Subject: Grippers for the meal-tray robots

Good morning,

We buy equipment for public hospital and school kitchens. Small robot arms there will put fruit, rolls and small packs on trays. We need a pneumatic gripper with soft fin-ray fingers for them, about 500 a year under a framework tender.

It must pick up goods from 20 to 100 mm across, weighing up to 1.1 kg, at 60 grips a minute, without bruising ripe fruit. The fingers should open to at least 140 mm. Where goods stand close together, staff must be able to limit the opening by hand to 80 mm or less.

The wrists are ISO 9409-1-50-4-M6. Each arm has a 5/2 valve, air regulated between 0.2 and 0.6 MPa, and two 6 mm tubes at the wrist, but no free wires. The gripper may reach 220 mm from the wrist face, must stay inside a 190 mm circle when fully open, and may weigh 550 g. An emergency stop or power cut must not drop the goods.

The room is dry. The tool is wiped, never hosed, and no lubricant may drip on the food. Whatever touches food must be food grade, and a broken-off piece must be easy to see.

Our own technicians do the repairs. They must be able to swap in a spare gripper without undoing the screws at the robot's flange, and have it come back in the same position. Fingers and worn pivots must be replaceable with hand tools. We tender spares separately, so please use trade parts where you can.

Kind regards,
Equipment purchasing, public kitchens

**Design reasoning**

**What the goods ask for**

The heaviest item weighs 1.1 × 9.81 = 10.8 N, and friction on soft fingers has to carry it. The lightest is a ripe fruit that a hard squeeze would spoil. The same tool must close below 20 mm and open past 140 mm. So I need long finger travel, modest force, and a force that staff can turn down at the regulator.

I take three fingers at 120 degrees. Two would share the same cylinder pull and give the same total friction, but a round fruit can roll out sideways between them. Three also centre it.

Radial slides would keep the grip faces upright. A fin-ray finger that can curl round a 100 mm object is about 36 mm deep at its root, though. With the grip faces at 70 mm radius for the 140 mm opening, the backs stand at 106 mm, a 212 mm circle against the 190 allowed. Swinging fingers avoid that: their roots stay near the axis and only the thin tips go out.

**One cylinder, three rockers**

There are no wires, so one double-acting air cylinder moves all three. It stands on the axis and lifts a three-armed spider. From each arm a link runs down to a finger holder, which hinges at 27 mm radius. The link's upper pivot is at 45 mm radius, outside the hinge, so pulling the rod in closes the fingers. Closing on the stronger push side would need the link about 21 mm inboard of the hinge, where the cylinder is.

The two pins in a holder are 21.1 mm apart and the link is 52 mm long. A 15 mm stroke then swings each finger 42 degrees and opens the circle between the tips from 7 to 156 mm. A 10 mm stroke with the same links would stop at about 107 mm.

With a 16 mm bore and an 8 mm rod, the pull area is π(16² − 8²)/4 = 151 mm². At 0.6 MPa that is 90 N, or 30 N a link. On a lever of about 20.8 mm each hinge gets 0.63 N m, which is 5.9 N at a tip 107 mm below it. Wide open, the lever shrinks to about 18.9 mm and the tip force to 5.3 N. At 0.2 MPa the tip pushes with 2 N. A 12 mm bore with a 6 mm rod has only 85 mm², so it would hold little more than half as much. A 20 mm bore would press over half as hard again at the lowest setting, which is the one for ripe fruit.

With rigid jaws and a friction of 0.6 the hold is 3 × 5.9 × 0.6 = 10.6 N, just short. The fingers curl under a ball and do better. I estimate 14 N at 20 mm, 17 N at 30 to 60 mm and 11 N at 100 mm, all still to be tested.

The cylinder is a guided type. Two 5 mm guide rods stop its end plate from turning, and two keys under the spider take the plate's flats and hold the arms in line with the holders.

**Getting the frame past the spider**

The hinges sit below the cylinder and the wrist is above it, so the frame must cross the moving spider. I run three legs through windows in its arms and put each hinge eye on the leg's own lower end. The lower plate then only carries the cylinder and ties the legs. Each leg cranks inward above the plate, so the window ends at 30 mm radius and leaves solid arm up to the fork at 40 mm.

When all three fingers are blocked as they open, each link carries 201 mm² × 0.6 MPa / 3 = 40 N. At the window the 3 mm spider sees about 45 MPa, because a large blend widens the arm there. With straight 18 mm arms it would be about 76 MPa. If one finger alone is blocked, its link takes all 120 N and the 45 MPa become about 135 MPa, still below yield.

For the legs I take a 2 g sideways jerk on the payload, 7.2 N each over 62.5 mm. That bends a leg with 225 N mm. At the foot screw the net section is 3.6 × 3 mm, so the stress is about 42 MPa. The goods hang about 140 mm below the middle of the legs, so the jerk also tips the frame and loads one leg along its length with 2 × 21.6 × 140/(3 × 26) = 78 N. With the crank's 7.5 mm offset that adds at most 78 × 7.5/5.4 + 78/10.8 = 116 MPa. The sum, about 160 MPa, stays under the 240 MPa or so at which 6061-T6 yields. That covers a single jerk. Repeated with every grip, it is well above the 97 MPa or so that the alloy bears over 500 million reversals, even without the screw hole's notch. So the legs need a thicker foot before release.

**Dry pivots**

Grease over food is ruled out, so the eyes of legs and links run on flanged plastic bushes containing solid lubricant. At 40 N on two bushes of 4 × 4 mm the pressure is 1.3 MPa. No pivot pin is pressed. The upper pivot is a shoulder screw, and the holder pins slide in and are shut in by two screwed covers. The holder guides the link with 0.1 mm at each flange. The fork leaves 0.75 mm each side, so the two don't fight over the link's plane.

**The finger**

The finger is a wedge 92 mm long below its root, with skins thinning from 2.5 to 2 mm and eight ribs between them. The six longer ribs are thick in the middle and 1 mm at the ends, where they hinge. I choose a blue food-grade polyurethane of 95 Shore A. Blue shows up among food, and a softer grade would let the smallest goods slip. Small dots on the grip face add hold.

At 1,500 fingers a year I mould them. The mould draws along the openings between the ribs, with 0.5 degrees of draft, and a side slide forms the dots. The metal pieces that we make are milled or turned from 6061-T6. At 500 to 1,500 of each, with accurate bores or seats in nearly all, a casting tool would save little machining.

**Swapping and setting**

A wrist adapter stays on the robot. The gripper's top plate pushes a 24 mm pilot into it, over a dowel that also locates the adapter on the wrist. Three cone-point screws in the rim bear on the upper flanks of seats in the pilot and draw the plates together. Three turns back on each frees the gripper. The front one lies behind the closing tube, so that tube comes out first.

The opening stop is an M3 hexagon screw under the middle of the top plate, locked from the rim by a brass-tipped screw. Its head passes between the two spider screw heads with (8.5 − 6.35)/2 = 1.07 mm to spare, however it is turned. Eighteen turns down leave just under 70 mm.

The 6 mm tubes push into swivel elbows at the front, between two fingers. The upper one closes the fingers, the lower one opens them.

**Assembly**

The cylinder gets its elbows on the bench, then goes on the lower plate. The legs follow, the spider drops over them, and the top plate closes the frame. Links, holders, fingers and covers come last, so they come off first. Four screws release a finger. The spider comes off only after the top plate, which I accept because it doesn't wear.

**Check against the brief**

- Goods of 20 to 100 mm: the travel is met; the hold is to be tested at both ends.
- 1.1 kg: to be tested at rest at 0.6 MPa, with almost no margin at 100 mm. In fast moves it is missed. Half the load leaves 1 g for acceleration, so I would rate fast work, and slippery goods, at about 0.55 kg. Before release the cylinder must pull well over twice as hard for the full 1.1 kg, since 2 × 90 = 180 N would hold only about 22 N against 21.6 N at 1 g, and harder still if the arm brakes above that. The bore has to follow from a hold test with these soft fingers, and the spider, frame, outer size and mass then have to be worked out again.
- 60 grips a minute: the strokes take 2 × 15/300 = 0.1 s of each second; the full cycle with the valve is to be tested.
- No bruising: to be tested, with 2 to 6 N at the tip to choose from. The stronger cylinder makes that at least 4 to 12 N, so ripe fruit then needs a pressure reducer in the closing line, set to half of 0.2 MPa or less. Whether the fingers still close evenly at that is to be tested.
- Opening: met, 156 mm against 140, and under 70 mm against 80 with the stop down, which staff set with a spanner and a hexagon key.
- Length: met, 196 mm of the 220 allowed, at the lowest point of the tips' swing.
- Circle when open: met, about 165 mm against 190.
- Mass: met as drawn, about 470 g against 550. The stronger cylinder, the thicker leg feet and the non-return valve may add 80 g between them, which is still to be checked.
- Wrist, air supply and no wires: met, with four M6 screws on a 50 mm circle, two 6 mm tubes and nothing electric.
- Power cut or emergency stop: the fingers stay closed if the valve rests on the closing tube. Up to about 0.55 kg the hold in a hard stop is to be tested. At 1.1 kg it is missed, since the arm's braking can shake the goods out; the stronger cylinder has to cure this too. A loss of air lets go, as there is no spring, so a stop that also vents the air misses the need. Before release a piloted non-return valve must be added at the closing port to keep the air in, with a hand vent so that nobody repairs a finger or swaps the gripper under pressure. Where these and the pilot line fit between the fingers has to be worked out. How long the cylinder's seals then keep the grip is to be tested.
- Dry and wiped: met, as a cloth reaches only metals that don't rust, plastic and rubber, apart from the cylinder's snap ring, whose blackened steel is enough in a dry room. No lubricant to drip: met at the pivots; the bought cylinder's own grease is to be tested.
- Food grade and visible: met for the fingers by the choice of material; their life under repeated bending is to be tested. The bushes and elbows don't touch food, but they are blue too, as a broken piece of an off-white one would be harder to see. Who sells these sizes in blue has to be found out before release.
- Spare swap: met at the coupling, with 0.05 mm of play in the bore and 0.1 mm at the dowel, 25 mm from the axis, which together shift the open tips by about 0.3 mm either way; how closely the fingertips of two grippers agree is to be tested.
- Hand-tool repair: met. New bushes are pressed in with a small screw clamp, those of the legs in place.
- Trade parts: met for cylinder, pins and screws; open for the elbows and bushes until a seller of blue ones is found. The seat and keys fit this cylinder's outline, so they must be redrawn for the stronger one, and any later substitute must match that.

The model still has the 16 mm cylinder and the parts sized for it, and it lacks the thicker leg feet, the pressure reducer, the non-return valve and the hand vent.

design.py (build123d, millimetres) builds the pieces and their assembly, and ends with product, the parts list, where each made piece names the folder of its shop programs. Its other words: bodies: what moves as one, the first standing still; joins: how the copies of a body hold; joints: a tree, each at 0 in the pose drawn; after: joints that move first; holds_by: the pair that keeps a setting, or hand, or load; loose: taken away before the rest moves; stops: copies that meet at the end of a range; loops: pins that close a linkage; cables: drawn only; order: each copy with the way it comes from, and how far; show: about six seconds of the product at work; stands: false if it is held, hung or bolted down; mounted: what a wall, door or bench holds; comes_out: pulls right out; tube: a soft hose that may be pinched shut; prop: only held or worked on; hosted: borne by the machine named in part_of; part_of: the larger machine; limbs: a latch, tab or flap that bends as part of its piece; carries: the load of its use; yearly: how many are made in a year; spec: the ratings, loads, sizes and flows of such a product; drives: what moves each axis; tools: tool points with their payload. Part 1 of 2:

FILE: design.py
"""Three-finger pneumatic fin-ray gripper: one guided air cylinder swings three soft fingers through links."""

import math

from build123d import *


# Layout. Heights count from the top of the lower plate; in each finger's frame x points outward.
ARMS = (90, 210, 330)  # rear, left and right finger
LEAD_IN = 0.3  # chamfer of bores, slots and seats
MOUTH = 0.2  # chamfer of tapped holes
EDGE = 0.3  # broken edge of milled pieces
PLAY, MILLED_PLAY = 0.05, 0.1  # of a turned spigot, and of a milled tongue, in its seat
M3, M4, M5, M6 = 3, 4, 5, 6
PITCH = {M3: 0.5, M4: 0.7, M5: 0.8, M6: 1}
TAP_DRILL = {M3: 2.5, M4: 3.3}
CLEAR = {M3: 3.4, M4: 4.5, M6: 6.6}
CAP_HEAD = {M3: (5.5, 3, 2.5)}  # ISO 4762: diameter, height, key
SINK_D, SINK_KEY = 8.96, 2.5  # ISO 10642 M4: head, key
LOW_HEAD = {M4: (7, 2.8, 2.5), M6: (10, 4, 4)}  # DIN 7984: diameter, height, key

# Guided compact cylinder, 16 x 15
BORE, STROKE = 16, 15
ROD_OUT = 2.2  # stroke that is left to squeeze with when the fingers meet the fruit
CYL_SIDE, CYL_LEN, CYL_CORNERS = 29, 34, 38
CYL_SEAT = 0.7  # depth of its seat in the lower plate
CYL_HOLES = 20  # square of the two fixing holes and the two guide rods
CYL_CBORE_D, CYL_CBORE_DEEP, CYL_THREAD, CYL_THRU = 6.5, 4, 7, 3.5
GROOVE_D, GROOVE_MOUTH, GROOVE_APART, GROOVE_AT = 4, 3, 7, 12.3  # switch grooves on three sides
BAND_W, BAND_H = 10.5, 0.5  # raised band that carries the ports, over the whole length of the extrusion
PORTS = (5.5, 25.5)  # above the base: opening, closing
PORT_DEEP, ORIFICE, ORIFICE_DROP = 4.5, 1.5, 1.4
CYL_FLOOR = 2.5
PISTON_H, PISTON_BOSS, PISTON_BOSS_D, PISTON_PLAY = 6, 1, 10, 0.2
ROD_D, ROD_THREAD, ROD_SPIGOT = 8, 8, 0.5
COLLAR_D, COLLAR_H, COLLAR_NOSE, COLLAR_NOSE_D = 17, 5, 2.5, 13
RING_T, RING_D, RING_BORE, RING_GAP = 1, 17.8, 14, 4  # snap ring, DIN 472 17 x 1
PISTON_CORD, ROD_CORD, GASKET_CORD, SQUEEZE = 1.5, 1.5, 1, 0.15  # nitrile seals
GUIDE_D, GUIDE_LEN, GUIDE_STUD = 5, 30, 5.5
END_T, END_SIDE, END_CORNERS, END_WAIST = 6, 28, 36.5, 21  # end plate
END_ANGLE = 45  # its two flats run along the diagonal of the guide rods
END_GAP = 1.5  # over the body with the rod in
END_HOLES = 14  # two M3 on a diagonal
END_CBORE_D, END_CBORE_DEEP = 7.5, 3.5  # for the rod screw
COLLAR_Z = CYL_FLOOR + PISTON_BOSS + PISTON_H + STROKE
ROD_LEN = CYL_LEN + END_GAP + ROD_SPIGOT - CYL_FLOOR
FIXINGS = [(CYL_HOLES / 2, -CYL_HOLES / 2), (-CYL_HOLES / 2, CYL_HOLES / 2)]
GUIDES = [(x, -y) for x, y in FIXINGS]
END_SCREWS = [(s * END_HOLES / 2 * math.sin(math.radians(END_ANGLE)), -s * END_HOLES / 2 * math.cos(math.radians(END_ANGLE))) for s in (1, -1)]

# Pivots: each eye runs dry on two bought plastic bushes. No pin is pressed, so every pivot comes apart with a hexagon key.
PIN_D, PIN_SEAT = 4, 4.02  # h8 pins slide into reamed cheeks
HOLDER_PIN_LEN = 20  # ISO 2338 h8, shut in by the covers
EYE_D, EYE_BORE, EYE_W = 9, 5.5, 7
BUSH_LEN, BUSH_FLANGE_D, BUSH_FLANGE_T, BUSH_LEAD_IN = 4, 9.5, 0.75, 0.5  # sold oversize for an H7 eye
BUSH_PLAY = 0.05  # once pressed in, the bore is E10: 0.02 to 0.09 on an h8 pin
END_PLAY = 0.1  # at each flange in a holder
# The fork screw is tight on its shoulder (0.4 N m). Its head stays off the floor of the counterbore, so it doesn't draw the cheeks together.
SHOULDER_LEN, SHOULDER_THREAD, SHOULDER_NECK_D, SHOULDER_NECK = 12, 4, 2.3, 0.8
SHOULDER_HEAD = (6, 2, 2)  # diameter, height, key
FORK_CBORE_D, FORK_CBORE_DEEP, DRILL_POINT = 6.3, 2.2, 118

# Spider
SPIDER_T, SPIDER_R, SPIDER_ARM = 3, 50, 18
SPIDER_BLEND = 55  # widens the arms beside the windows
SPIDER_Z = CYL_LEN - CYL_SEAT + END_GAP + ROD_OUT + END_T  # underside
FORK_LEN, FORK_H, FORK_MOUTH, FORK_CORNER, FORK_PIN_DROP = 10, 10, 12, 2, 5
FORK_GAP, FORK_FLARE = 10, 2  # the holder guides the link, whose upper eye is free by 0.75 each way
FORK_R = SPIDER_R - FORK_LEN / 2
WINDOW_IN, WINDOW_OUT, WINDOW_W = 14, 30, 8.6  # the legs pass here
KEY_LEN, KEY_T, KEY_H = 16, 2, 1.5  # two keys take the end plate's flats and clock the spider within 0.4 degrees
KEY_GAP = END_WAIST + MILLED_PLAY
SPIDER_SCREW_LEN = 8

# Link
LINK_LEN, LINK_W, LINK_BLEND = 52, 5, 4

# Leg
LEG_T, LEG_R, LEG_TOP_R = 3.5, 31.5, 24  # thickness; outer face below and above the crank
CRANK_LOW, CRANK_HIGH, CRANK_BEND = 34, 44, 10
HEAD_W, HEAD_H = 7, 8.5
HINGE_R, HINGE_Z = LEG_R - EYE_D / 2, -11
LEG_NECK = 2.2  # blend into the eye
LEG_LAP = 0.5  # groove that takes the lower plate
LEG_THREAD, LEG_DRILL = 6, 7.5
LEG_SCREW_LEN, FOOT_SCREW_LEN = 8, 8

# Lower plate
PLATE_T, PLATE_SIDE, PLATE_CORNER = 5, 26.5, 2.5  # thickness; centre to a long side
PLATE_SEAT_PLAY, PLATE_SEAT_CORNER = 0.2, 2.2  # round the cylinder's extruded body
BAND_RELIEF_W, BAND_RELIEF_H = 15, 0.8  # of the seat, for the port band
NOTCH_R = LEG_R - LEG_T + LEG_LAP
FOOT_THREAD, FOOT_DRILL = 6.5, 8.5
CYL_SCREW_LEN = 14

# Top plate
TOP_Z, TOP_D, TOP_T, TOP_FLAT = 62.5, 60, 6, 26.5
TOP_PILOT_H, TOP_HOLLOW_D, TOP_HOLLOW_DEEP = 9, 12, 7  # enters the adapter's bore
TOP_DOWEL_HOLE = 6.1  # takes the lower end of the wrist dowel
LEG_CIRCLE, LEG_HOLE = 40, 4.2
LEG_SEAT, LEG_SEAT_LEN, LEG_SEAT_CORNER = 2.7, 12, 2.2  # pockets that key the leg heads
LEG_TOP = TOP_Z + LEG_SEAT

# Opening stop: a hexagon screw under the middle of the top plate, which the spider meets
# Its head passes between the heads of the two spider screws, however it is turned.
STOP_D, STOP_HEAD, STOP_KEY, STOP_LEN = M3, 2, 5.5, 20  # ISO 4017; at its lowest it still reaches past the lock screw
STOP_Z = SPIDER_Z + SPIDER_T + STROKE - ROD_OUT + STOP_HEAD  # set for the whole stroke
STOP_BOSS_D, STOP_BOSS_H = 6.5, TOP_Z - STOP_Z  # the head rests here, with the tip clear of the floor of the wrist's 6 mm centring bore
LOCK_ANGLE, LOCK_WAY, LOCK_THREAD_R = 55, 3.6, 10  # its lock screw is reached from the rim
LOCK_OVERRUN = 1.2  # its tap drill runs on past the axis, so that the tap clears the stop's hole
LOCK_LEN, LOCK_KEY, LOCK_SOCKET, LOCK_TIP_D, LOCK_TIP_OUT, LOCK_TIP_IN = 6, 1.5, 1.8, 1.4, 0.7, 0.8  # M3, brass tip

# Wrist adapter, for a flange to ISO 9409-1-50-4-M6
ADAPTER_D, ADAPTER_T, DISC_EDGE = 66, 8, 0.5
ADAPTER_Z = TOP_Z + TOP_T
WRIST_CIRCLE, WRIST_ANGLES, WRIST_PILOT_D, WRIST_PILOT_H = 50, (45, 135, 225, 315), 31.5, 3
WRIST_CBORE_D, WRIST_CBORE_DEEP, WRIST_SCREW_LEN = 11, 4.4, 10
DOWEL_D, DOWEL_SEAT, DOWEL_LEN, DOWEL_ANGLE = 6, 5.98, 16, 0  # stands out of both faces, and clocks wrist and top plate
ADAPTER_BORE = 24

# Tool coupling: three cone-point screws in the adapter's rim (0.6 N m) bear on the upper flanks of seats in the pilot, and draw the top plate tight.
TOOL_ANGLES = (75, 180, 285)  # between the wrist screws
TOOL_SCREW_LEN, TOOL_POINT_D, TOOL_KEY, TOOL_SOCKET = 12, 1, 2, 2.5  # ISO 4027 M4
TOOL_THREAD_R = 24  # the holes are plain from here to the rim
CONE_SEAT_D, CONE_SEAT_DROP, CONE_DRILL, CONE_DRILL_DEEP = 5, 0.3, 2, 3  # 90 degrees, lower than the screws
TOP_PILOT_D = ADAPTER_BORE - PLAY
TOOL_TIP_R = (TOP_PILOT_D - CONE_SEAT_D + TOOL_POINT_D) / 2 + CONE_SEAT_DROP

# Holder: a core between two covers. Its origin is the middle of the face that the finger stands on.
HOLDER_LEN, CORE_W, COVER_T, COVER_ROUND = 40, 18, 2.5, 2
HOLDER_HINGE, HOLDER_LINK = (-17, 15), (4, 17.5)  # pins under the covers
EAR_R, SADDLE_H, HEEL_H, SADDLE_END, HOLDER_BLEND = 4.5, 16, 11, -4, 3.2
SLOT_W, SLOT_FLOOR = EYE_W + 2 * (BUSH_FLANGE_T + END_PLAY), 10
SLOT_REACH, SLOT_CORNER = 7.5, 3.2  # from each pin to the web between the two slots
SLOT_MOUTH, SLOT_FLARE = 12, (9, 12)  # the link's slot widens between these places, toward the heel
POCKET_PLAY, POCKET_CORNER = 0.2, 3.2
FINGER_SCREWS = [(-6, 4), (6, 4)]
FINGER_SCREW_LEN = 10
COVER_PIN_D, COVER_PIN_DEEP = 4.1, 1.2  # the pins' ends locate the covers

BLADE_LEN, BLADE_ROOT, BLADE_ANGLE = 92, 36, 10
SKIN_ROOT, SKIN_TIP = 2.5, 2
BLADE_W, TIP_W, TIP_HOLLOW = 19, 11.5, 0.7
RIBS, RIB_FIRST, RIB_PITCH = 8, 10.5, 10
RIB_T, RIB_END_T, RIB_END, RIB_RAMP = 2.3, 1, 3.6, 1
DOT_D, DOT_H, DOT_COLUMNS, DOT_ROWS, DOT_FIRST, DOT_PITCH = 1.2, 0.25, 5, 28, 3.5, 3.1
ROOT_LEN, ROOT_W, ROOT_H, ROOT_CORNER, ROOT_HOLE = 34, 10, 8, 2.2, 3
ROOT_CORES, ROOT_CORE = (-12, 0, 12), (4.5, 4, 1)  # hollows that keep the walls even
DRAFT = 0.5  # from the middle plane

# Push-in elbows and tubes
STUD_THREAD, STUD_HEX, STUD_HEX_H, STUD_NECK, STUD_NECK_H, AIR_WAY = 3.5, 8, 3.5, 5, 4, 2.5
WASHER_D, WASHER_T, WASHER_SEAT = 7.8, 0.6, 0.5  # captive sealing washer, free and squeezed
ELBOW_AXIS, ELBOW_H, BARREL_D, SOCKET_D = 12, 17, 9.2, 10.3
SOCKET_FROM, SOCKET_TO, GUIDE_RING_H, BUTTON_H, BUTTON_D, SLEEVE_D = 8, 16.5, 1.4, 1.8, 10, 7.4
RING_SLEEVE_D, RING_SLEEVE_H, BARB_D, BARB_H = 8.6, 3, 8.2, 1
COLLET_T, COLLET_H, COLLET_BITE, COLLET_SLIT, COLLET_ROOM = 0.2, 2.5, 0.1, 0.5, 7.4  # jaws that hold the tube
DIMPLE, DIMPLE_CIRCLE = (1.7, 0.7, 1.5), 6.8
TUBE_D, TUBE_BORE, TUBE_STOP = 6, 4, 6
ELBOW_LEAN = (30, 6)  # lower and upper elbow, to the right
ELBOW_REACH = SOCKET_TO + GUIDE_RING_H + BUTTON_H
PORT_Y = -CYL_SIDE / 2 - BAND_H
ORANGE_WAY = [(17.5, -28.5, 44), (21.5, -31.5, 63), (23, -33.5, 88)]
BLUE_WAY = [(7, -37, 69), (12, -45, 88)]

# Fruit
APPLE_Z, APPLE_H, STALK_D, STALK_H = -109, 26, 1.8, 16
DECK = APPLE_H / 2 - APPLE_Z  # top of the lower plate above the table that the fruit stands on

LOW = (Align.CENTER, Align.CENTER, Align.MIN)
HIGH = (Align.CENTER, Align.CENTER, Align.MAX)


def polar(radius, angle):
    return radius * math.cos(math.radians(angle)), radius * math.sin(math.radians(angle))


def linkage(lift):
    """The holder's inward tilt, and the link's lower pin, with the spider lifted so far."""
    hinge, top = Vector(HINGE_R, HINGE_Z), Vector(FORK_R, SPIDER_Z - FORK_PIN_DROP + lift)
    lever, span = Vector(HOLDER_LINK) - Vector(HOLDER_HINGE), top - hinge
    corner = math.acos((lever.length**2 + span.length**2 - LINK_LEN**2) / (2 * lever.length * span.length))
    rise = math.degrees(math.atan2(span.Y, span.X) - corner)
    return math.degrees(math.atan2(lever.Y, lever.X)) - rise, hinge + Vector(polar(lever.length, rise))


TILT, LINK_FOOT = linkage(0)
LINK_LEAN = math.degrees(math.asin((LINK_FOOT.X - FORK_R) / LINK_LEN))
LEG_HOLES = [polar(LEG_CIRCLE / 2, a) for a in ARMS]
WRIST_HOLES = [polar(WRIST_CIRCLE / 2, a) for a in WRIST_ANGLES]
DOWEL_AT = polar(WRIST_CIRCLE / 2, DOWEL_ANGLE)
# The fruit just meets the dots of the three grip faces.
GRIP_ROOT = Vector(HINGE_R, HINGE_Z) + (Vector(-BLADE_ROOT / 2, 0) - Vector(HOLDER_HINGE)).rotate(Axis.Z, -TILT)
APPLE_R = GRIP_ROOT.X + (APPLE_Z - GRIP_ROOT.Y) * math.tan(math.radians(TILT - BLADE_ANGLE)) - DOT_H


def near(shapes, *points):
    """Of these corners or edges, the one nearest to each point."""
    return [shapes.sort_by_distance(p)[0] for p in points]


def rims(part, diameter):
    """The round edges of that diameter."""
    return part.edges().filter_by(GeomType.CIRCLE).filter_by(lambda e: e.is_closed and abs(2 * e.radius - diameter) < 1e-4)


def side_edges(part):
    """The outlines of the two flat sides of a profile."""
    faces = part.faces().filter_by(Plane.XZ).sort_by(Axis.Y)
    return faces[0].outer_wire().edges() + faces[-1].outer_wire().edges()


def lead_in(width, mouth):
    """The section of the two chamfers of a gap of that width, which opens toward +x at x = mouth."""
    with BuildSketch() as wedge:
        half = [(mouth - LEAD_IN, width / 2), (mouth + LEAD_IN, width / 2 + 2 * LEAD_IN)]
        Polygon(*[(x, -y) for x, y in half], *reversed(half), align=None)
    return wedge.sketch


# ---------------------------------------------------------------- frame


def radial(angle, radius, height):
    """A place whose z points outward from the tool's axis."""
    return Rot(0, 0, angle) * Location((radius, 0, height), (0, 90, 0))


def tool_ways(radius):
    """Places on the axes of the adapter's three tool screws."""
    return [radial(angle, radius, ADAPTER_T / 2) for angle in TOOL_ANGLES]


def cone_seats():
    """The mouths of their seats in the top plate's pilot."""
    return [radial(angle, TOP_PILOT_D / 2, TOP_T + ADAPTER_T / 2 - CONE_SEAT_DROP) for angle in TOOL_ANGLES]


def make_wrist_adapter():
    with BuildPart() as adapter:
        Cylinder(ADAPTER_D / 2, ADAPTER_T, align=LOW)
        with Locations((0, 0, ADAPTER_T)):
            Cylinder((WRIST_PILOT_D - PLAY / 2) / 2, WRIST_PILOT_H, align=LOW)  # ISO 9409-1 centring spigot
        Hole(ADAPTER_BORE / 2)
        chamfer(adapter.faces().sort_by(Axis.Z)[-1].outer_wire().edges() + rims(adapter, ADAPTER_BORE) + rims(adapter, ADAPTER_D), DISC_EDGE)
        with Locations(Plane.YX):
            with Locations([(y, x) for x, y in WRIST_HOLES]):
                CounterBoreHole(CLEAR[M6] / 2, WRIST_CBORE_D / 2, WRIST_CBORE_DEEP)
        with Locations(tool_ways(ADAPTER_D / 2)):
            CounterBoreHole(M4 / 2, CLEAR[M4] / 2, ADAPTER_D / 2 - TOOL_THREAD_R, ADAPTER_D / 2)
        with Locations(DOWEL_AT):
            Hole(DOWEL_SEAT / 2)
        chamfer(rims(adapter, DOWEL_SEAT).sort_by(Axis.Z)[0], LEAD_IN)
    return adapter.part


def leg_seats():
    with BuildSketch() as seats:
        with PolarLocations(LEG_TOP_R - HEAD_W / 2, len(ARMS), ARMS[0]):
            RectangleRounded(LEG_SEAT_LEN, EYE_W + MILLED_PLAY, LEG_SEAT_CORNER)
    return seats.sketch


def lock_way(radius):
    """A place on the axis of the top plate's lock screw; z points outward."""
    return radial(LOCK_ANGLE, radius, TOP_T / 2)


def make_top_plate():
    with BuildPart() as plate:
        Cylinder(TOP_D / 2, TOP_T, align=LOW)
        Cylinder(TOP_PILOT_D / 2, TOP_T + TOP_PILOT_H, align=LOW)
        chamfer(plate.faces().sort_by(Axis.Z)[-1].edges() + rims(plate, TOP_D), DISC_EDGE)
        with Locations((0, -TOP_FLAT)):
            Box(TOP_D, TOP_D, 2 * TOP_T, align=(Align.CENTER, Align.MAX, Align.CENTER), mode=Mode.SUBTRACT)
        extrude(leg_seats(), amount=LEG_SEAT, mode=Mode.SUBTRACT)
        chamfer([e for wire in plate.faces().sort_by(Axis.Z)[0].inner_wires() if len(wire.edges()) > 1 for e in wire.edges()], LEAD_IN)
        with Locations([(x, y, TOP_T) for x, y in LEG_HOLES]):
            CounterSinkHole(LEG_HOLE / 2, SINK_D / 2, counter_sink_angle=90)
        with Locations((*DOWEL_AT, TOP_T)):
            CounterSinkHole(TOP_DOWEL_HOLE / 2, TOP_DOWEL_HOLE / 2 + LEAD_IN, counter_sink_angle=90)
        Cylinder(STOP_BOSS_D / 2, STOP_BOSS_H, align=HIGH)
        with Locations(Plane.YX.offset(STOP_BOSS_H)):
            CounterSinkHole(STOP_D / 2, STOP_D / 2 + MOUTH, counter_sink_angle=90)
        with Locations((0, 0, TOP_T + TOP_PILOT_H)):
            Hole(TOP_HOLLOW_D / 2, TOP_HOLLOW_DEEP)
        with Locations(cone_seats()):
            Cylinder(CONE_DRILL / 2, CONE_DRILL_DEEP, align=HIGH, mode=Mode.SUBTRACT)
            Cone(0, CONE_SEAT_D / 2, CONE_SEAT_D / 2, align=HIGH, mode=Mode.SUBTRACT)
        with Locations(lock_way(TOP_D / 2)):
            CounterBoreHole(M3 / 2, LOCK_WAY / 2, TOP_D / 2 - LOCK_THREAD_R, TOP_D / 2)
            Hole(TAP_DRILL[M3] / 2, TOP_D / 2 + LOCK_OVERRUN)
    return plate.part


def leg_outline():
    inner, top_inner, head_low = LEG_R - LEG_T, LEG_TOP_R - LEG_T, LEG_TOP - HEAD_H
    cove = HEAD_W - LEG_T
    drop = LEG_T * math.tan(math.atan2(LEG_R - LEG_TOP_R, CRANK_HIGH - CRANK_LOW) / 2)
    hollow = [(LEG_TOP_R, CRANK_HIGH), (inner, CRANK_LOW - drop)]
    full = [(LEG_R, CRANK_LOW), (top_inner, CRANK_HIGH - drop)]
    with BuildSketch() as outline:
        Polygon((LEG_R, HINGE_Z), full[0], hollow[0], (LEG_TOP_R, LEG_TOP), (LEG_TOP_R - HEAD_W, LEG_TOP), (LEG_TOP_R - HEAD_W, head_low - cove),
                (top_inner, head_low - cove), full[1], hollow[1], (inner, HINGE_Z), align=None)
        with Locations((LEG_TOP_R - HEAD_W, head_low - cove)):
            Circle(cove, mode=Mode.SUBTRACT)
        with Locations((HINGE_R, HINGE_Z)):
            Circle(EYE_D / 2)
        fillet(near(outline.vertices(), *hollow), CRANK_BEND)
        fillet(near(outline.vertices(), *full), CRANK_BEND + LEG_T)
        fillet(near(outline.vertices(), (inner, HINGE_Z + EYE_D / 2)), LEG_NECK)
    return outline.sketch


def make_leg():
    with BuildPart() as leg:
        extrude(Plane.XZ * leg_outline(), amount=EYE_W / 2, both=True)
        chamfer(side_edges(leg), EDGE)
        with Locations(Plane.XZ):
            with Locations((HINGE_R, HINGE_Z)):
                Hole(EYE_BORE / 2)
        chamfer(rims(leg, EYE_BORE), LEAD_IN)
        with Locations((NOTCH_R, 0, -PLATE_T / 2)):
            Box(LEG_T, 2 * EYE_W, PLATE_T + MILLED_PLAY, align=(Align.MAX, Align.CENTER, Align.CENTER), mode=Mode.SUBTRACT)
        with Locations(Location((LEG_R, 0, -PLATE_T / 2), (0, 90, 0))):
            Hole(CLEAR[M3] / 2, LEG_T)
        with Locations((LEG_CIRCLE / 2, 0, LEG_TOP)):
            CounterSinkHole(M4 / 2, M4 / 2 + MOUTH, LEG_THREAD, 90)
            Hole(TAP_DRILL[M4] / 2, LEG_DRILL)
    return leg.part


def plate_outline():
    with BuildSketch() as outline:
        RegularPolygon(PLATE_SIDE, 3, major_radius=False, rotation=ARMS[0])
        RegularPolygon(LEG_R, 3, major_radius=False, rotation=ARMS[0] + 60, mode=Mode.INTERSECT)
        fillet(outline.vertices(), PLATE_CORNER)
    return outline.sketch


def cylinder_seat():
    with BuildSketch() as seat:
        RectangleRounded(CYL_SIDE + PLATE_SEAT_PLAY, CYL_SIDE + PLATE_SEAT_PLAY, PLATE_SEAT_CORNER)
        with Locations((0, -CYL_SIDE / 2 - BAND_RELIEF_H)):
            RectangleRounded(BAND_RELIEF_W, CYL_SIDE / 2, PLATE_SEAT_CORNER, align=(Align.CENTER, Align.MIN))
    return seat.sketch


def make_lower_plate():
    with BuildPart() as plate:
        extrude(plate_outline(), amount=-PLATE_T)
        chamfer(plate.edges().filter_by(Axis.Z, reverse=True), EDGE)
        extrude(cylinder_seat(), amount=-CYL_SEAT, mode=Mode.SUBTRACT)
        chamfer(plate.faces().sort_by(Axis.Z)[-1].inner_wires()[0].edges(), LEAD_IN)
        with PolarLocations(NOTCH_R, len(ARMS), ARMS[0]):
            with Locations(Location((0, 0, -PLATE_T / 2), (0, 90, 0))):
                Box(2 * PLATE_T, EYE_W + MILLED_PLAY, LEG_T, align=LOW, mode=Mode.SUBTRACT)
                CounterSinkHole(M3 / 2, M3 / 2 + MOUTH, FOOT_THREAD, 90)
                Hole(TAP_DRILL[M3] / 2, FOOT_DRILL)
        for angle in ARMS:
            extrude(Rot(0, 0, angle) * lead_in(EYE_W + MILLED_PLAY, LEG_R), amount=-PLATE_T, mode=Mode.SUBTRACT)
        with Locations([Location((x, y, -PLATE_T), (180, 0, 0)) for x, y in FIXINGS]):
            CounterSinkHole(CLEAR[M4] / 2, SINK_D / 2, counter_sink_angle=90)
    return plate.part


# ---------------------------------------------------------------- linkage


def spider_outline():
    with BuildSketch() as outline:
        with PolarLocations(SPIDER_R / 2, len(ARMS), ARMS[0]):
            Rectangle(SPIDER_R, SPIDER_ARM)
        fillet(outline.vertices().sort_by_distance((0, 0))[:len(ARMS)], SPIDER_BLEND)
    return outline.sketch


def spider_windows():
    with BuildSketch() as windows:
        with PolarLocations((WINDOW_IN + WINDOW_OUT) / 2, len(ARMS), ARMS[0]):
            SlotOverall(WINDOW_OUT - WINDOW_IN, WINDOW_W)
    return windows.sketch


def both_sides(half):
    """The corners of an outline that is the same on both sides of x."""
    return [(x, -y) for x, y in half] + half[::-1]


def make_spider():
    with BuildPart() as fork:
        with BuildSketch(Plane.XZ) as cheek:
            Rectangle(FORK_LEN, FORK_H, align=(Align.CENTER, Align.MAX))
            chamfer(cheek.vertices().group_by(Axis.Y)[0], FORK_CORNER)
        extrude(amount=SPIDER_ARM / 2, both=True)
        with Locations(Location((0, -SPIDER_ARM / 2, -FORK_PIN_DROP), (90, 0, 0))):
            Hole(FORK_CBORE_D / 2, FORK_CBORE_DEEP)
            with Locations((0, 0, -FORK_CBORE_DEEP)):
                CounterSinkHole(PIN_SEAT / 2, FORK_CBORE_D / 2, SPIDER_ARM / 2, DRILL_POINT)  # the drill's cone leads the shoulder in
        with Locations(Location((0, SPIDER_ARM / 2, -FORK_PIN_DROP), (-90, 0, 0))):
            CounterSinkHole(M3 / 2, M3 / 2 + LEAD_IN, SPIDER_ARM / 2, 90)
        with BuildSketch():
            Polygon(*both_sides([(-FORK_LEN, FORK_GAP / 2), (FORK_LEN / 2 - FORK_FLARE, FORK_GAP / 2), (FORK_LEN / 2, FORK_MOUTH / 2)]), align=None)
        extrude(amount=-FORK_H, mode=Mode.SUBTRACT)
        extrude(Plane((0, 0, 0), (0, 0, -1), (1, 0, 0)) * lead_in(FORK_GAP, FORK_H), amount=FORK_LEN, both=True, mode=Mode.SUBTRACT)
    with BuildPart() as keys:
        Box(KEY_LEN, KEY_GAP + 2 * KEY_T, KEY_H, align=HIGH)
        Box(KEY_LEN, KEY_GAP, KEY_H, align=HIGH, mode=Mode.SUBTRACT)
        extrude(Plane((0, 0, 0), (0, 0, -1), (1, 0, 0)) * lead_in(KEY_GAP, KEY_H), amount=KEY_LEN, both=True, mode=Mode.SUBTRACT)
    with BuildPart() as spider:
        extrude(spider_outline(), amount=SPIDER_T)
        extrude(spider_windows(), amount=SPIDER_T, mode=Mode.SUBTRACT)
        chamfer(spider.faces().sort_by(Axis.Z)[-1].edges(), EDGE)
        with PolarLocations(FORK_R, len(ARMS), ARMS[0]):
            add(fork.part)
        add(keys.part, rotation=(0, 0, END_ANGLE))
        with Locations(END_SCREWS):
            Hole(CLEAR[M3] / 2)
    return spider.part


def link_outline():
    with BuildSketch() as outline:
        Rectangle(LINK_W, LINK_LEN, align=(Align.CENTER, Align.MIN))
        with Locations((0, 0), (0, LINK_LEN)):
            Circle(EYE_D / 2)
        fillet(outline.vertices().filter_by(lambda v: abs(abs(v.X) - LINK_W / 2) < 1e-4), LINK_BLEND)
    return outline.sketch


def make_link():
    with BuildPart() as link:
        extrude(Plane.XZ * link_outline(), amount=EYE_W / 2, both=True)
        chamfer(side_edges(link), EDGE)
        with Locations(Plane.XZ):
            with Locations((0, 0), (0, LINK_LEN)):
                Hole(EYE_BORE / 2)
        chamfer(rims(link, EYE_BORE), LEAD_IN)
    return link.part


# ---------------------------------------------------------------- finger module


def holder_outline():
    half = HOLDER_LEN / 2
    heel, foot = (half, HEEL_H), (SADDLE_END, SADDLE_H)
    with BuildSketch() as outline:
        with BuildLine():
            ear = CenterArc(HOLDER_LINK, EAR_R, 0, 360, mode=Mode.PRIVATE)
            slope = PointArcTangentLine(heel, ear, Side.RIGHT)
            ramp = PointArcTangentLine(foot, ear, Side.LEFT)
            RadiusArc(slope @ 1, ramp @ 1, -EAR_R)
            Polyline(foot, (-half, SADDLE_H), (-half, 0), (half, 0), heel)
        make_face()
        with Locations(HOLDER_HINGE):
            Circle(EAR_R)
        fillet(near(outline.vertices(), heel, foot, (HOLDER_HINGE[0] + EAR_R, SADDLE_H), (-half, HOLDER_HINGE[1] - EAR_R)), HOLDER_BLEND)
    return outline.sketch


def root_pocket():
    with BuildSketch() as pocket:
        RectangleRounded(ROOT_LEN + POCKET_PLAY, ROOT_W + POCKET_PLAY, POCKET_CORNER)
    return pocket.sketch


def holder_slots():
    """The plan of the leg's slot and the link's; each runs out past its end of the core."""
    leg_end, link_end = HOLDER_HINGE[0] + SLOT_REACH, HOLDER_LINK[0] - SLOT_REACH
    out = HOLDER_LEN / 2 + SLOT_REACH
    with BuildSketch() as slots:
        Polygon(*both_sides([(-out, SLOT_W / 2), (leg_end, SLOT_W / 2)]), align=None)
        Polygon(*both_sides([(link_end, SLOT_W / 2), (SLOT_FLARE[0], SLOT_W / 2), (SLOT_FLARE[1], SLOT_MOUTH / 2), (out, SLOT_MOUTH / 2)]), align=None)
        fillet(slots.vertices(), SLOT_CORNER)
    return slots.sketch


def make_holder_core():
    with BuildPart() as core:
        extrude(Plane.XZ * holder_outline(), amount=CORE_W / 2, both=True)
        with Locations(Plane.XZ):
            with Locations(HOLDER_HINGE, HOLDER_LINK):
                Hole(PIN_SEAT / 2)
            with Locations(FINGER_SCREWS):
                Hole(M3 / 2)
        chamfer(rims(core, PIN_SEAT), LEAD_IN)
        chamfer(rims(core, M3), MOUTH)
        extrude(Plane.XY.offset(SLOT_FLOOR) * holder_slots(), amount=HOLDER_LEN, mode=Mode.SUBTRACT)
        extrude(root_pocket(), amount=ROOT_H + POCKET_PLAY, mode=Mode.SUBTRACT)
        chamfer(core.faces().sort_by(Axis.Z)[0].inner_wires()[0].edges(), LEAD_IN)
    return core.part


def make_right_cover():
    with BuildPart() as cover:
        extrude(Plane.XZ * holder_outline(), amount=COVER_T, dir=(0, -1, 0))
        fillet(cover.faces().sort_by(Axis.Y)[0].edges().filter_by(lambda e: e.center().Z > 0.1), COVER_ROUND)
        with Locations(Plane.XZ):
            with Locations(FINGER_SCREWS):
                Hole(CLEAR[M3] / 2)
            with Locations(HOLDER_HINGE, HOLDER_LINK):
                Cylinder(COVER_PIN_D / 2, COVER_PIN_DEEP, align=LOW, mode=Mode.SUBTRACT)
    return cover.part


def make_left_cover():
    right = make_right_cover()
    with BuildPart() as cover:
        mirror(right, about=Plane.XZ)
    return cover.part


def blade_half(along):
    """Half the wedge's depth, so far from its root."""
    return BLADE_ROOT / 2 - along * math.tan(math.radians(BLADE_ANGLE))


def blade_width(along):
    return BLADE_W - (BLADE_W - TIP_W) * along / BLADE_LEN


def cell_half(along):
    """Half the room between the skins, which thin toward the tip."""
    skin = SKIN_ROOT - (SKIN_ROOT - SKIN_TIP) * along / BLADE_LEN
    return blade_half(along) - skin / math.cos(math.radians(BLADE_ANGLE))


def finger_cells():
    """The openings between skins and ribs."""
    apex = BLADE_LEN * cell_half(0) / (cell_half(0) - cell_half(BLADE_LEN))
    with BuildSketch() as cells:
        Polygon((-cell_half(RIB_END_T), -RIB_END_T), (0, -apex), (cell_half(RIB_END_T), -RIB_END_T), align=None)
        fillet(cells.vertices().sort_by(Axis.Y)[0], TIP_HOLLOW)
        for along in [RIB_END_T / 2] + [RIB_FIRST + k * RIB_PITCH for k in range(RIBS)]:
            middle = cell_half(along) - RIB_END
            with Locations((0, -along)):
                Rectangle(BLADE_ROOT, RIB_END_T, mode=Mode.SUBTRACT)
                if middle > RIB_RAMP:
                    side = [(middle - RIB_RAMP, -RIB_T / 2), (middle, -RIB_END_T / 2), (middle, RIB_END_T / 2), (middle - RIB_RAMP, RIB_T / 2)]
                    Polygon(*side, *[(-x, -y) for x, y in side], align=None, mode=Mode.SUBTRACT)
        with Locations([(x, ROOT_H / 2) for x in ROOT_CORES]):
            RectangleRounded(*ROOT_CORE)
    return cells.sketch


def make_finger():
    lean = math.radians(BLADE_ANGLE)
    apex = BLADE_ROOT / 2 / math.tan(lean)
    tip = (apex - BLADE_LEN) * math.sin(lean) / (1 - math.sin(lean))
    ball = (DOT_D**2 / 4 + DOT_H**2) / (2 * DOT_H)
    with BuildPart() as finger:
        with BuildSketch(Plane.XZ) as side:
            Polygon((-BLADE_ROOT / 2, 0), (0, -apex), (BLADE_ROOT / 2, 0), align=None)
            fillet(side.vertices().sort_by(Axis.Y)[0], tip)
            Rectangle(ROOT_LEN, ROOT_H, align=(Align.CENTER, Align.MIN))
            add(finger_cells(), mode=Mode.SUBTRACT)
        extrude(amount=BLADE_W / 2 + 1)
        draft(finger.faces().filter_by(Plane.XZ, reverse=True), Plane.XZ, DRAFT)
        mirror(about=Plane.XZ)
        with BuildSketch(Plane.YZ):
            half = [(TIP_W / 2, -BLADE_LEN - 1), (BLADE_W / 2, 0), (ROOT_W / 2, 0), (ROOT_W / 2, ROOT_H + 1)]
            Polygon(*half, *[(-y, z) for y, z in reversed(half)], align=None)
        extrude(amount=BLADE_ROOT, both=True, mode=Mode.INTERSECT)
        with BuildSketch():
            with GridLocations(ROOT_LEN, ROOT_W, 2, 2):
                RegularPolygon(ROOT_CORNER, 4)
        extrude(amount=ROOT_H + 1, mode=Mode.SUBTRACT)
        with Locations(Plane.XZ):
            with Locations(FINGER_SCREWS):
                Hole(ROOT_HOLE / 2)
        rows = [DOT_FIRST + k * DOT_PITCH for k in range(DOT_ROWS)]
        across = [(k + 1) / (DOT_COLUMNS + 1) - 0.5 for k in range(DOT_COLUMNS)]
        with Locations([Location((-blade_half(s), f * blade_width(s), -s), (0, -90 - BLADE_ANGLE, 0)) for s in rows for f in across]):
            with Locations((0, 0, DOT_H - ball)):
                Sphere(ball, arc_size1=0, align=None)  # dots of the grip face
    return finger.part


# ---------------------------------------------------------------- bought: the cylinder


def seal_groove(middle, inner, outer, cord):
    """A ring-shaped room for a seal, between two diameters."""
    with BuildPart(mode=Mode.PRIVATE) as groove:
        with BuildSketch(Plane.XY.offset(middle)):
            Circle(outer / 2)
            Circle(inner / 2, mode=Mode.SUBTRACT)
        extrude(amount=0.7 * cord, both=True)
    return groove.part


def seal(inner, outer, cord):
    """A round cord as it sits, squeezed between two diameters."""
    with BuildPart() as ring:
        Torus((inner + outer) / 4, cord / 2)
    return ring.part


PISTON_SEAL = (BORE - 2 * PISTON_CORD * (1 - SQUEEZE), BORE, PISTON_CORD)
ROD_SEAL = (ROD_D, ROD_D + 2 * ROD_CORD * (1 - SQUEEZE), ROD_CORD)
GASKET = (COLLAR_D - 2 * GASKET_CORD * (1 - SQUEEZE), COLLAR_D, GASKET_CORD)
PISTON_SEAL_Z = PISTON_BOSS + PISTON_H / 2
COLLAR_SEAL_Z = COLLAR_NOSE + COLLAR_H / 2
RING_Z = COLLAR_Z + COLLAR_NOSE + COLLAR_H


def make_cylinder_body():
    with BuildPart() as body:
        with BuildSketch():
            Rectangle(CYL_SIDE, CYL_SIDE)
            Circle(CYL_CORNERS / 2, mode=Mode.INTERSECT)
            with PolarLocations(GROOVE_AT, 3, 0, 270):
                with Locations((0, -GROOVE_APART / 2), (0, GROOVE_APART / 2)):
                    Circle(GROOVE_D / 2, mode=Mode.SUBTRACT)
                    Rectangle(GROOVE_D, GROOVE_MOUTH, align=(Align.MIN, Align.CENTER), mode=Mode.SUBTRACT)
            with Locations(FIXINGS):
                Circle(CYL_THRU / 2, mode=Mode.SUBTRACT)
            with Locations(GUIDES):
                Circle((GUIDE_D + PLAY) / 2, mode=Mode.SUBTRACT)
        extrude(amount=CYL_LEN)
        with Locations((0, PORT_Y)):
            Box(BAND_W, BAND_H, CYL_LEN, align=(Align.CENTER, Align.MIN, Align.MIN))
        with Locations([Location((x, y, z), (turn, 0, 0)) for x, y in FIXINGS for z, turn in ((0, 180), (CYL_LEN, 0))]):
            CounterBoreHole(M4 / 2, CYL_CBORE_D / 2, CYL_CBORE_DEEP, CYL_CBORE_DEEP + CYL_THREAD)
        with Locations((0, 0, CYL_LEN)):
            CounterBoreHole(BORE / 2, COLLAR_D / 2, CYL_LEN - COLLAR_Z - COLLAR_NOSE, CYL_LEN - CYL_FLOOR)
        with Locations((0, 0, RING_Z)):
            Cylinder(RING_D / 2, RING_T + PLAY, align=LOW, mode=Mode.SUBTRACT)
        for z, drop in zip(PORTS, (ORIFICE_DROP, 0)):
            with Locations(Location((0, PORT_Y, z), (90, 0, 0))):
                Cylinder(M5 / 2, PORT_DEEP, align=HIGH, mode=Mode.SUBTRACT)  # port M5 x 0.8
                with Locations((0, -drop)):
                    Cylinder(ORIFICE / 2, -PORT_Y, align=HIGH, mode=Mode.SUBTRACT)
    return body.part


def make_cylinder_collar():
    grooves = [seal_groove(COLLAR_SEAL_Z, *ROD_SEAL), seal_groove(COLLAR_SEAL_Z, *GASKET)]
    with BuildPart() as collar:
        Cylinder(COLLAR_NOSE_D / 2, COLLAR_NOSE, align=LOW)
        with Locations((0, 0, COLLAR_NOSE)):
            Cylinder((COLLAR_D - PLAY) / 2, COLLAR_H, align=LOW)
        Hole((ROD_D + PLAY) / 2)
        add(grooves, mode=Mode.SUBTRACT)
    return collar.part


def make_snap_ring():
    with BuildPart() as ring:
        with BuildSketch():
            Circle(RING_D / 2)
            Circle(RING_BORE / 2, mode=Mode.SUBTRACT)
            Rectangle(RING_GAP, RING_D, align=(Align.CENTER, Align.MIN), mode=Mode.SUBTRACT)
        extrude(amount=RING_T)
    return ring.part


def make_piston_rod():
    groove = seal_groove(PISTON_SEAL_Z, *PISTON_SEAL)
    with BuildPart() as rod:
        Cylinder(PISTON_BOSS_D / 2, PISTON_BOSS, align=LOW)
        with Locations((0, 0, PISTON_BOSS)):
            Cylinder((BORE - PISTON_PLAY) / 2, PISTON_H, align=LOW)
        Cylinder(ROD_D / 2, ROD_LEN, align=LOW)
        add(groove, mode=Mode.SUBTRACT)
        with Locations((0, 0, ROD_LEN)):
            Hole(M4 / 2, ROD_THREAD)
    return rod.part


def make_piston_seal():
    return seal(*PISTON_SEAL)


def make_rod_seal():
    return seal(*ROD_SEAL)


def make_collar_gasket():
    return seal(*GASKET)


def make_end_plate():
    with BuildPart() as plate:
        with BuildSketch():
            Rectangle(END_SIDE, END_SIDE)
            Circle(END_CORNERS / 2, mode=Mode.INTERSECT)
            Rectangle(2 * END_SIDE, END_WAIST, rotation=END_ANGLE, mode=Mode.INTERSECT)
            with Locations(END_SCREWS):
                Circle(M3 / 2, mode=Mode.SUBTRACT)
            with Locations(GUIDES):
                Circle(M4 / 2, mode=Mode.SUBTRACT)
        extrude(amount=END_T)
        Cylinder(ROD_D / 2, ROD_SPIGOT, align=LOW, mode=Mode.SUBTRACT)
        with Locations((0, 0, END_T)):
            CounterBoreHole(M4 / 2, END_CBORE_D / 2, END_CBORE_DEEP)
    return plate.part


def make_guide_rod():
    with BuildPart() as rod:
        Cylinder(GUIDE_D / 2, GUIDE_LEN, align=HIGH)
        chamfer(rod.edges().filter_by(GeomType.CIRCLE).sort_by(Axis.Z)[0], LEAD_IN)
        Cylinder(M4 / 2, GUIDE_STUD, align=LOW)
    return rod.part


def make_rod_screw():
    return socket_screw(M4, ROD_THREAD, *LOW_HEAD[M4])


# ---------------------------------------------------------------- bought: elbows and tubes


def along_socket(start):
    """A place on the axis of an elbow's tube socket."""
    return Location((0, start, ELBOW_AXIS), (-90, 0, 0))


def make_elbow_stud():
    with BuildPart() as stud:
        with BuildSketch(Plane.XY.offset(WASHER_SEAT)):
            RegularPolygon(STUD_HEX / 2, 6, major_radius=False)
        extrude(amount=STUD_HEX_H - WASHER_SEAT)
        Cylinder(M5 / 2, STUD_THREAD, align=HIGH)
        Cylinder(STUD_NECK / 2, STUD_HEX_H + STUD_NECK_H, align=LOW)
        Hole(AIR_WAY / 2)
    return stud.part


def make_elbow_washer():
    with BuildPart() as washer:
        Cylinder(WASHER_D / 2, WASHER_T, align=LOW)
        Hole(M5 / 2)
    return washer.part


def make_elbow_body():
    with BuildPart() as body:
        with Locations((0, 0, STUD_HEX_H)):
            Cylinder(BARREL_D / 2, ELBOW_H - STUD_HEX_H, align=LOW)
        fillet(body.faces().sort_by(Axis.Z)[-1].edges(), LEAD_IN)
        with Locations(along_socket(0)):
            Cylinder(BARREL_D / 2 - LEAD_IN, SOCKET_FROM, align=LOW)
        with Locations(along_socket(SOCKET_FROM)):
            Cylinder(SOCKET_D / 2, SOCKET_TO - SOCKET_FROM, align=LOW)
        chamfer(rims(body, SOCKET_D).sort_by(Axis.Y)[0], 2 * LEAD_IN)
        with Locations((0, 0, STUD_HEX_H)):
            Cylinder(STUD_NECK / 2, STUD_NECK_H, align=LOW, mode=Mode.SUBTRACT)
        Cylinder(AIR_WAY / 2, ELBOW_AXIS + AIR_WAY, align=LOW, mode=Mode.SUBTRACT)
        with Locations(along_socket(0)):
            Cylinder(TUBE_BORE / 2, TUBE_STOP, align=LOW, mode=Mode.SUBTRACT)
        with Locations(along_socket(TUBE_STOP)):
            Cylinder(TUBE_D / 2, SOCKET_TO, align=LOW, mode=Mode.SUBTRACT)
        with Locations(along_socket(SOCKET_TO)):
            Cylinder(RING_SLEEVE_D / 2, RING_SLEEVE_H + BARB_H + COLLET_T, align=HIGH, mode=Mode.SUBTRACT)
            Cylinder(COLLET_ROOM / 2, RING_SLEEVE_H + BARB_H + COLLET_H, align=HIGH, mode=Mode.SUBTRACT)
        with Locations((0, 0, ELBOW_H)):
            with PolarLocations(DIMPLE_CIRCLE / 2, 3, 30):
                Box(*DIMPLE, rotation=(0, 0, 90), align=HIGH, mode=Mode.SUBTRACT)
    return body.part


def make_elbow_ring():
    with BuildPart() as ring:
        with Locations(along_socket(SOCKET_TO)):
            Cylinder(SOCKET_D / 2, GUIDE_RING_H, align=LOW)
            Cylinder(RING_SLEEVE_D / 2, RING_SLEEVE_H, align=HIGH)
            Hole(SLEEVE_D / 2)
    return ring.part


def make_elbow_collet():
    with BuildPart() as collet:
        with Locations(along_socket(SOCKET_TO - RING_SLEEVE_H - BARB_H)):
            Cylinder(RING_SLEEVE_D / 2, COLLET_T, align=HIGH)
            Cylinder(TUBE_D / 2 - COLLET_BITE + COLLET_T, COLLET_H, align=HIGH)
            Hole(TUBE_D / 2 - COLLET_BITE)
            with PolarLocations(0, 2, 0, 180):
                Box(COLLET_ROOM, COLLET_SLIT, COLLET_H, align=HIGH, mode=Mode.SUBTRACT)
    return collet.part


def make_elbow_button():
    with BuildPart() as button:
        with Locations(along_socket(ELBOW_REACH)):
            Cylinder(BUTTON_D / 2, BUTTON_H, align=HIGH)
            chamfer(button.faces().sort_by(Axis.Y)[-1].edges(), LEAD_IN)
            Cylinder(SLEEVE_D / 2, BUTTON_H + GUIDE_RING_H + RING_SLEEVE_H, align=HIGH)
        with Locations(along_socket(SOCKET_TO - RING_SLEEVE_H)):
            Cylinder(BARB_D / 2, BARB_H, align=HIGH)
            Hole(TUBE_D / 2)
    return button.part


def elbow_place(k):
    """Elbow 0 opens the fingers, elbow 1 closes them."""
    return Location((0, PORT_Y, PORTS[k] - CYL_SEAT), (90, 0, -ELBOW_LEAN[k]))


def socket_point(k, along):
    return (elbow_place(k) * along_socket(along)).position


def air_tube(k, way):
    start, mouth = socket_point(k, TUBE_STOP), socket_point(k, ELBOW_REACH + 1)
    with BuildPart() as tube:
        with BuildLine():
            Line(start, mouth)
            Spline(mouth, *way, tangents=(mouth - start, Vector(way[-1]) - Vector(way[-2])))
        with BuildSketch(Plane(start, z_dir=mouth - start)):
            Circle(TUBE_D / 2)
            Circle(TUBE_BORE / 2, mode=Mode.SUBTRACT)
        sweep()
    return tube.part


def make_orange_tube():
    return air_tube(0, ORANGE_WAY)


def make_blue_tube():
    return air_tube(1, BLUE_WAY)


# ---------------------------------------------------------------- bought: screws, pins and bushes


def socket_screw(d, length, head_d, head_h, key):
    with BuildPart() as screw:
        Cylinder(head_d / 2, head_h, align=LOW)
        Cylinder(d / 2, length, align=HIGH)
        ends = screw.faces().sort_by(Axis.Z)
        chamfer(ends[0].edges() + ends[-1].edges(), d / 10)
        with BuildSketch(Plane.XY.offset(head_h)):
            RegularPolygon(key / 2, 6, major_radius=False)
        extrude(amount=-0.55 * head_h, mode=Mode.SUBTRACT)
    return screw.part


def sunk_screw(length):
    with BuildPart() as screw:
        Cone(M4 / 2, SINK_D / 2, (SINK_D - M4) / 2, align=HIGH)
        Cylinder(M4 / 2, length, align=HIGH)
        chamfer(screw.faces().sort_by(Axis.Z)[0].edges(), M4 / 10)
        with BuildSketch():
            RegularPolygon(SINK_KEY / 2, 6, major_radius=False)
        extrude(amount=-M4 / 2, mode=Mode.SUBTRACT)
    return screw.part


def dowel(d, length):
    with BuildPart() as pin:
        Cylinder(d / 2, length, align=LOW)
        chamfer(pin.edges().filter_by(GeomType.CIRCLE), d / 10)
    return pin.part


def make_finger_screw():
    return socket_screw(M3, FINGER_SCREW_LEN, *CAP_HEAD[M3])


def make_foot_screw():
    return socket_screw(M3, FOOT_SCREW_LEN, *CAP_HEAD[M3])


def make_spider_screw():
    return socket_screw(M3, SPIDER_SCREW_LEN, *CAP_HEAD[M3])


def make_tool_screw():
    with BuildPart() as screw:
        Cylinder(M4 / 2, TOOL_SCREW_LEN, align=LOW)
        chamfer(screw.faces().sort_by(Axis.Z)[0].edges(), (M4 - TOOL_POINT_D) / 2)
        chamfer(screw.faces().sort_by(Axis.Z)[-1].edges(), M4 / 10)
        with BuildSketch(Plane.XY.offset(TOOL_SCREW_LEN)):
            RegularPolygon(TOOL_KEY / 2, 6, major_radius=False)
        extrude(amount=-TOOL_SOCKET, mode=Mode.SUBTRACT)
    return screw.part


def make_stop_screw():
    with BuildPart() as screw:
        with BuildSketch():
            RegularPolygon(STOP_KEY / 2, 6, major_radius=False)
        extrude(amount=STOP_HEAD)
        with Locations((0, 0, STOP_HEAD)):
            Cone(STOP_KEY / 2 + STOP_HEAD / math.tan(math.radians(30)), STOP_KEY / 2, STOP_HEAD, align=HIGH, mode=Mode.INTERSECT)
        Cylinder(STOP_D / 2, STOP_LEN, align=HIGH)
        chamfer(screw.faces().sort_by(Axis.Z)[0].edges(), STOP_D / 10)
    return screw.part


def make_lock_screw():
    with BuildPart() as screw:
        with Locations((0, 0, LOCK_TIP_OUT)):
            Cylinder(M3 / 2, LOCK_LEN - LOCK_TIP_OUT, align=LOW)
            chamfer(screw.edges().filter_by(GeomType.CIRCLE), M3 / 10)
            Cylinder(LOCK_TIP_D / 2, LOCK_TIP_IN, align=LOW, mode=Mode.SUBTRACT)
        with BuildSketch(Plane.XY.offset(LOCK_LEN)):
            RegularPolygon(LOCK_KEY / 2, 6, major_radius=False)
        extrude(amount=-LOCK_SOCKET, mode=Mode.SUBTRACT)
    return screw.part


def make_lock_tip():
    with BuildPart() as tip:
        Cylinder(LOCK_TIP_D / 2, LOCK_TIP_OUT + LOCK_TIP_IN, align=LOW)
    return tip.part


def make_wrist_screw():
    return socket_screw(M6, WRIST_SCREW_LEN, *LOW_HEAD[M6])


def make_leg_screw():
    return sunk_screw(LEG_SCREW_LEN)


def make_cylinder_screw():
    return sunk_screw(CYL_SCREW_LEN)


def make_fork_screw():
    head_d, head_h, key = SHOULDER_HEAD
    with BuildPart() as screw:
        Cylinder(PIN_D / 2, SHOULDER_LEN, align=LOW)
        Cylinder(SHOULDER_NECK_D / 2, SHOULDER_NECK, align=HIGH)
        with Locations((0, 0, -SHOULDER_NECK)):
            Cylinder(M3 / 2, SHOULDER_THREAD - SHOULDER_NECK, align=HIGH)
        with Locations((0, 0, SHOULDER_LEN)):
            Cylinder(head_d / 2, head_h, align=LOW)
        ends = screw.faces().sort_by(Axis.Z)
        chamfer(ends[0].edges() + ends[-1].edges(), M3 / 10)
        with BuildSketch(Plane.XY.offset(SHOULDER_LEN + head_h)):
            RegularPolygon(key / 2, 6, major_radius=False)
        extrude(amount=-0.75 * head_h, mode=Mode.SUBTRACT)
    return screw.part


def make_pivot_bush():
    with BuildPart() as bush:
        Cylinder(EYE_BORE / 2, BUSH_LEN - BUSH_FLANGE_T, align=HIGH)
        chamfer(bush.faces().sort_by(Axis.Z)[0].edges(), BUSH_LEAD_IN, BUSH_LEAD_IN * math.tan(math.radians(30)), reference=bush.faces().filter_by(GeomType.CYLINDER)[0])
        Cylinder(BUSH_FLANGE_D / 2, BUSH_FLANGE_T, align=LOW)
        Hole((PIN_D + BUSH_PLAY) / 2)
        chamfer(rims(bush, PIN_D + BUSH_PLAY).sort_by(Axis.Z)[-1], LEAD_IN)
    return bush.part


def make_holder_pin():
    return dowel(PIN_D, HOLDER_PIN_LEN)


def make_wrist_dowel():
    return dowel(DOWEL_D, DOWEL_LEN)

def make_apple():
    r, h = APPLE_R, APPLE_H / 2
    with BuildPart() as apple:
        with BuildSketch(Plane.XZ):
            with BuildLine():
                low = Spline((0, -0.85 * h), (0.4 * r, -h), (0.8 * r, -0.65 * h), (r, 0), tangents=((1, -0.3), (1, 0), (1, 1.1), (0, 1)))
                high = Spline((r, 0), (0.8 * r, 0.68 * h), (0.4 * r, h), (0, 0.8 * h), tangents=((0, 1), (-1, -0.5)))
                Line(high @ 1, low @ 0)
            make_face()
        revolve(axis=Axis.Z)
        with BuildLine(Plane.XZ):
            stalk = Spline((0, 0.7 * h), (-1, h + 4), (0.8, 0.8 * h + STALK_H))
        with BuildSketch(Plane(stalk @ 0, z_dir=stalk % 0)):
            Circle(STALK_D / 2)
        sweep()
    return apple.part


# ---------------------------------------------------------------- places

BASE = Location((0, 0, DECK))
DOWN = Rot(180, 0, 0)
SIDES = (Rot(90, 0, 0), Rot(-90, 0, 0))  # z toward -y, z toward +y
CYLINDER = BASE * Pos(0, 0, -CYL_SEAT)
PISTON = CYLINDER * Pos(0, 0, CYL_FLOOR + ROD_OUT)
SPIDER = BASE * Pos(0, 0, SPIDER_Z)
TOP = BASE * Pos(0, 0, TOP_Z)
STOP = BASE * Pos(0, 0, STOP_Z) * DOWN
LOCK = TOP * lock_way(STOP_D / 2)
ADAPTER = BASE * Pos(0, 0, ADAPTER_Z)
TOOL_SCREWS = [ADAPTER * place for place in tool_ways(TOOL_TIP_R)]
LEGS = [BASE * Rot(0, 0, a) for a in ARMS]
HINGES = [leg * Pos(HINGE_R, 0, HINGE_Z) for leg in LEGS]
FORKS = [leg * Pos(FORK_R, 0, SPIDER_Z - FORK_PIN_DROP) for leg in LEGS]
LINKS = [leg * Pos(LINK_FOOT.X, 0, LINK_FOOT.Y) * Rot(0, -LINK_LEAN, 0) for leg in LEGS]
HOLDERS = [hinge * Rot(0, TILT, 0) * Pos(-HOLDER_HINGE[0], 0, -HOLDER_HINGE[1]) for hinge in HINGES]
ELBOWS = [BASE * elbow_place(k) for k in (0, 1)]

if __name__ == "__main__":
    leg, link, core, finger = make_leg(), make_link(), make_holder_core(), make_finger()
    left_cover, right_cover = make_left_cover(), make_right_cover()
    bush, holder_pin, fork_screw = make_pivot_bush(), make_holder_pin(), make_fork_screw()
    finger_screw, foot_screw, spider_screw = make_finger_screw(), make_foot_screw(), make_spider_screw()
    tool_screw, wrist_screw, leg_screw, cylinder_screw = make_tool_screw(), make_wrist_screw(), make_leg_screw(), make_cylinder_screw()
    guide_rod, stud, washer = make_guide_rod(), make_elbow_stud(), make_elbow_washer()
    elbow, ring, collet, button = make_elbow_body(), make_elbow_ring(), make_elbow_collet(), make_elbow_button()
    assembly = Compound(children=[
        ADAPTER * make_wrist_adapter(),  # Wrist adapter-1
        ADAPTER * Pos(*DOWEL_AT, (ADAPTER_T - DOWEL_LEN) / 2) * make_wrist_dowel(),  # Wrist dowel-1
        *[ADAPTER * Pos(x, y, WRIST_CBORE_DEEP) * DOWN * wrist_screw for x, y in WRIST_HOLES],  # Wrist screw
        TOP * make_top_plate(),  # Top plate-1
        *[place * tool_screw for place in TOOL_SCREWS],  # Tool screw
        STOP * make_stop_screw(),  # Stop screw-1
        LOCK * make_lock_screw(),  # Lock screw-1
        LOCK * make_lock_tip(),  # Lock tip-1
        *[ADAPTER * Pos(x, y) * leg_screw for x, y in LEG_HOLES],  # Leg screw
        *[place * leg for place in LEGS],  # Leg
        *[place * Pos(LEG_R, 0, -PLATE_T / 2) * Rot(0, 90, 0) * foot_screw for place in LEGS],  # Foot screw
        BASE * make_lower_plate(),  # Lower plate-1
        *[BASE * Pos(x, y, -PLATE_T) * DOWN * cylinder_screw for x, y in FIXINGS],  # Cylinder screw
        CYLINDER * make_cylinder_body(),  # Cylinder body-1
        CYLINDER * Pos(0, 0, COLLAR_Z) * make_cylinder_collar(),  # Cylinder collar-1
        CYLINDER * Pos(0, 0, COLLAR_Z + COLLAR_SEAL_Z) * make_rod_seal(),  # Rod seal-1
        CYLINDER * Pos(0, 0, COLLAR_Z + COLLAR_SEAL_Z) * make_collar_gasket(),  # Collar gasket-1
        CYLINDER * Pos(0, 0, RING_Z) * make_snap_ring(),  # Snap ring-1
        PISTON * make_piston_rod(),  # Piston rod-1
        PISTON * Pos(0, 0, PISTON_SEAL_Z) * make_piston_seal(),  # Piston seal-1
        SPIDER * Pos(0, 0, -END_T) * make_end_plate(),  # End plate-1
        SPIDER * Pos(0, 0, -END_CBORE_DEEP) * make_rod_screw(),  # Rod screw-1
        *[SPIDER * Pos(x, y, -END_T) * guide_rod for x, y in GUIDES],  # Guide rod
        SPIDER * make_spider(),  # Spider-1
        *[SPIDER * Pos(x, y, SPIDER_T) * spider_screw for x, y in END_SCREWS],  # Spider screw
        *[place * SIDES[0] * Pos(0, 0, -FORK_GAP / 2) * fork_screw for place in FORKS],  # Fork screw
        *[place * link for place in LINKS],  # Link
        *[place * side * Pos(0, 0, EYE_W / 2) * bush for place in HINGES + LINKS + FORKS for side in SIDES],  # Pivot bush
        *[place * SIDES[0] * Pos(0, 0, -HOLDER_PIN_LEN / 2) * holder_pin for place in HINGES + LINKS],  # Holder pin
        *[place * core for place in HOLDERS],  # Holder core
        *[place * Pos(0, CORE_W / 2) * left_cover for place in HOLDERS],  # Left cover
        *[place * Pos(0, -CORE_W / 2) * right_cover for place in HOLDERS],  # Right cover
        *[place * finger for place in HOLDERS],  # Finger
        *[place * Pos(x, 0, z) * side * Pos(0, 0, CORE_W / 2 + COVER_T) * finger_screw for place in HOLDERS for side in SIDES for x, z in FINGER_SCREWS],  # Finger screw
        *[place * stud for place in ELBOWS],  # Elbow stud
        *[place * washer for place in ELBOWS],  # Elbow washer
        *[place * elbow for place in ELBOWS],  # Elbow body
        *[place * ring for place in ELBOWS],  # Elbow ring
        *[place * collet for place in ELBOWS],  # Elbow collet
        *[place * button for place in ELBOWS],  # Elbow button
        BASE * make_orange_tube(),  # Orange tube-1
        BASE * make_blue_tube(),  # Blue tube-1
        BASE * Pos(0, 0, APPLE_Z) * make_apple(),  # Apple-1
    ])


# ---------------------------------------------------------------- product


def copies(name, *numbers):
    return [f"{name}-{n}" for n in numbers]


def point(place, x=0, y=0, z=0):
    return [round(v, 4) for v in (place * Pos(x, y, z)).position]


def way(place, x=0, y=0, z=0):
    return [round(v, 6) for v in (place * Pos(x, y, z)).position - place.position]
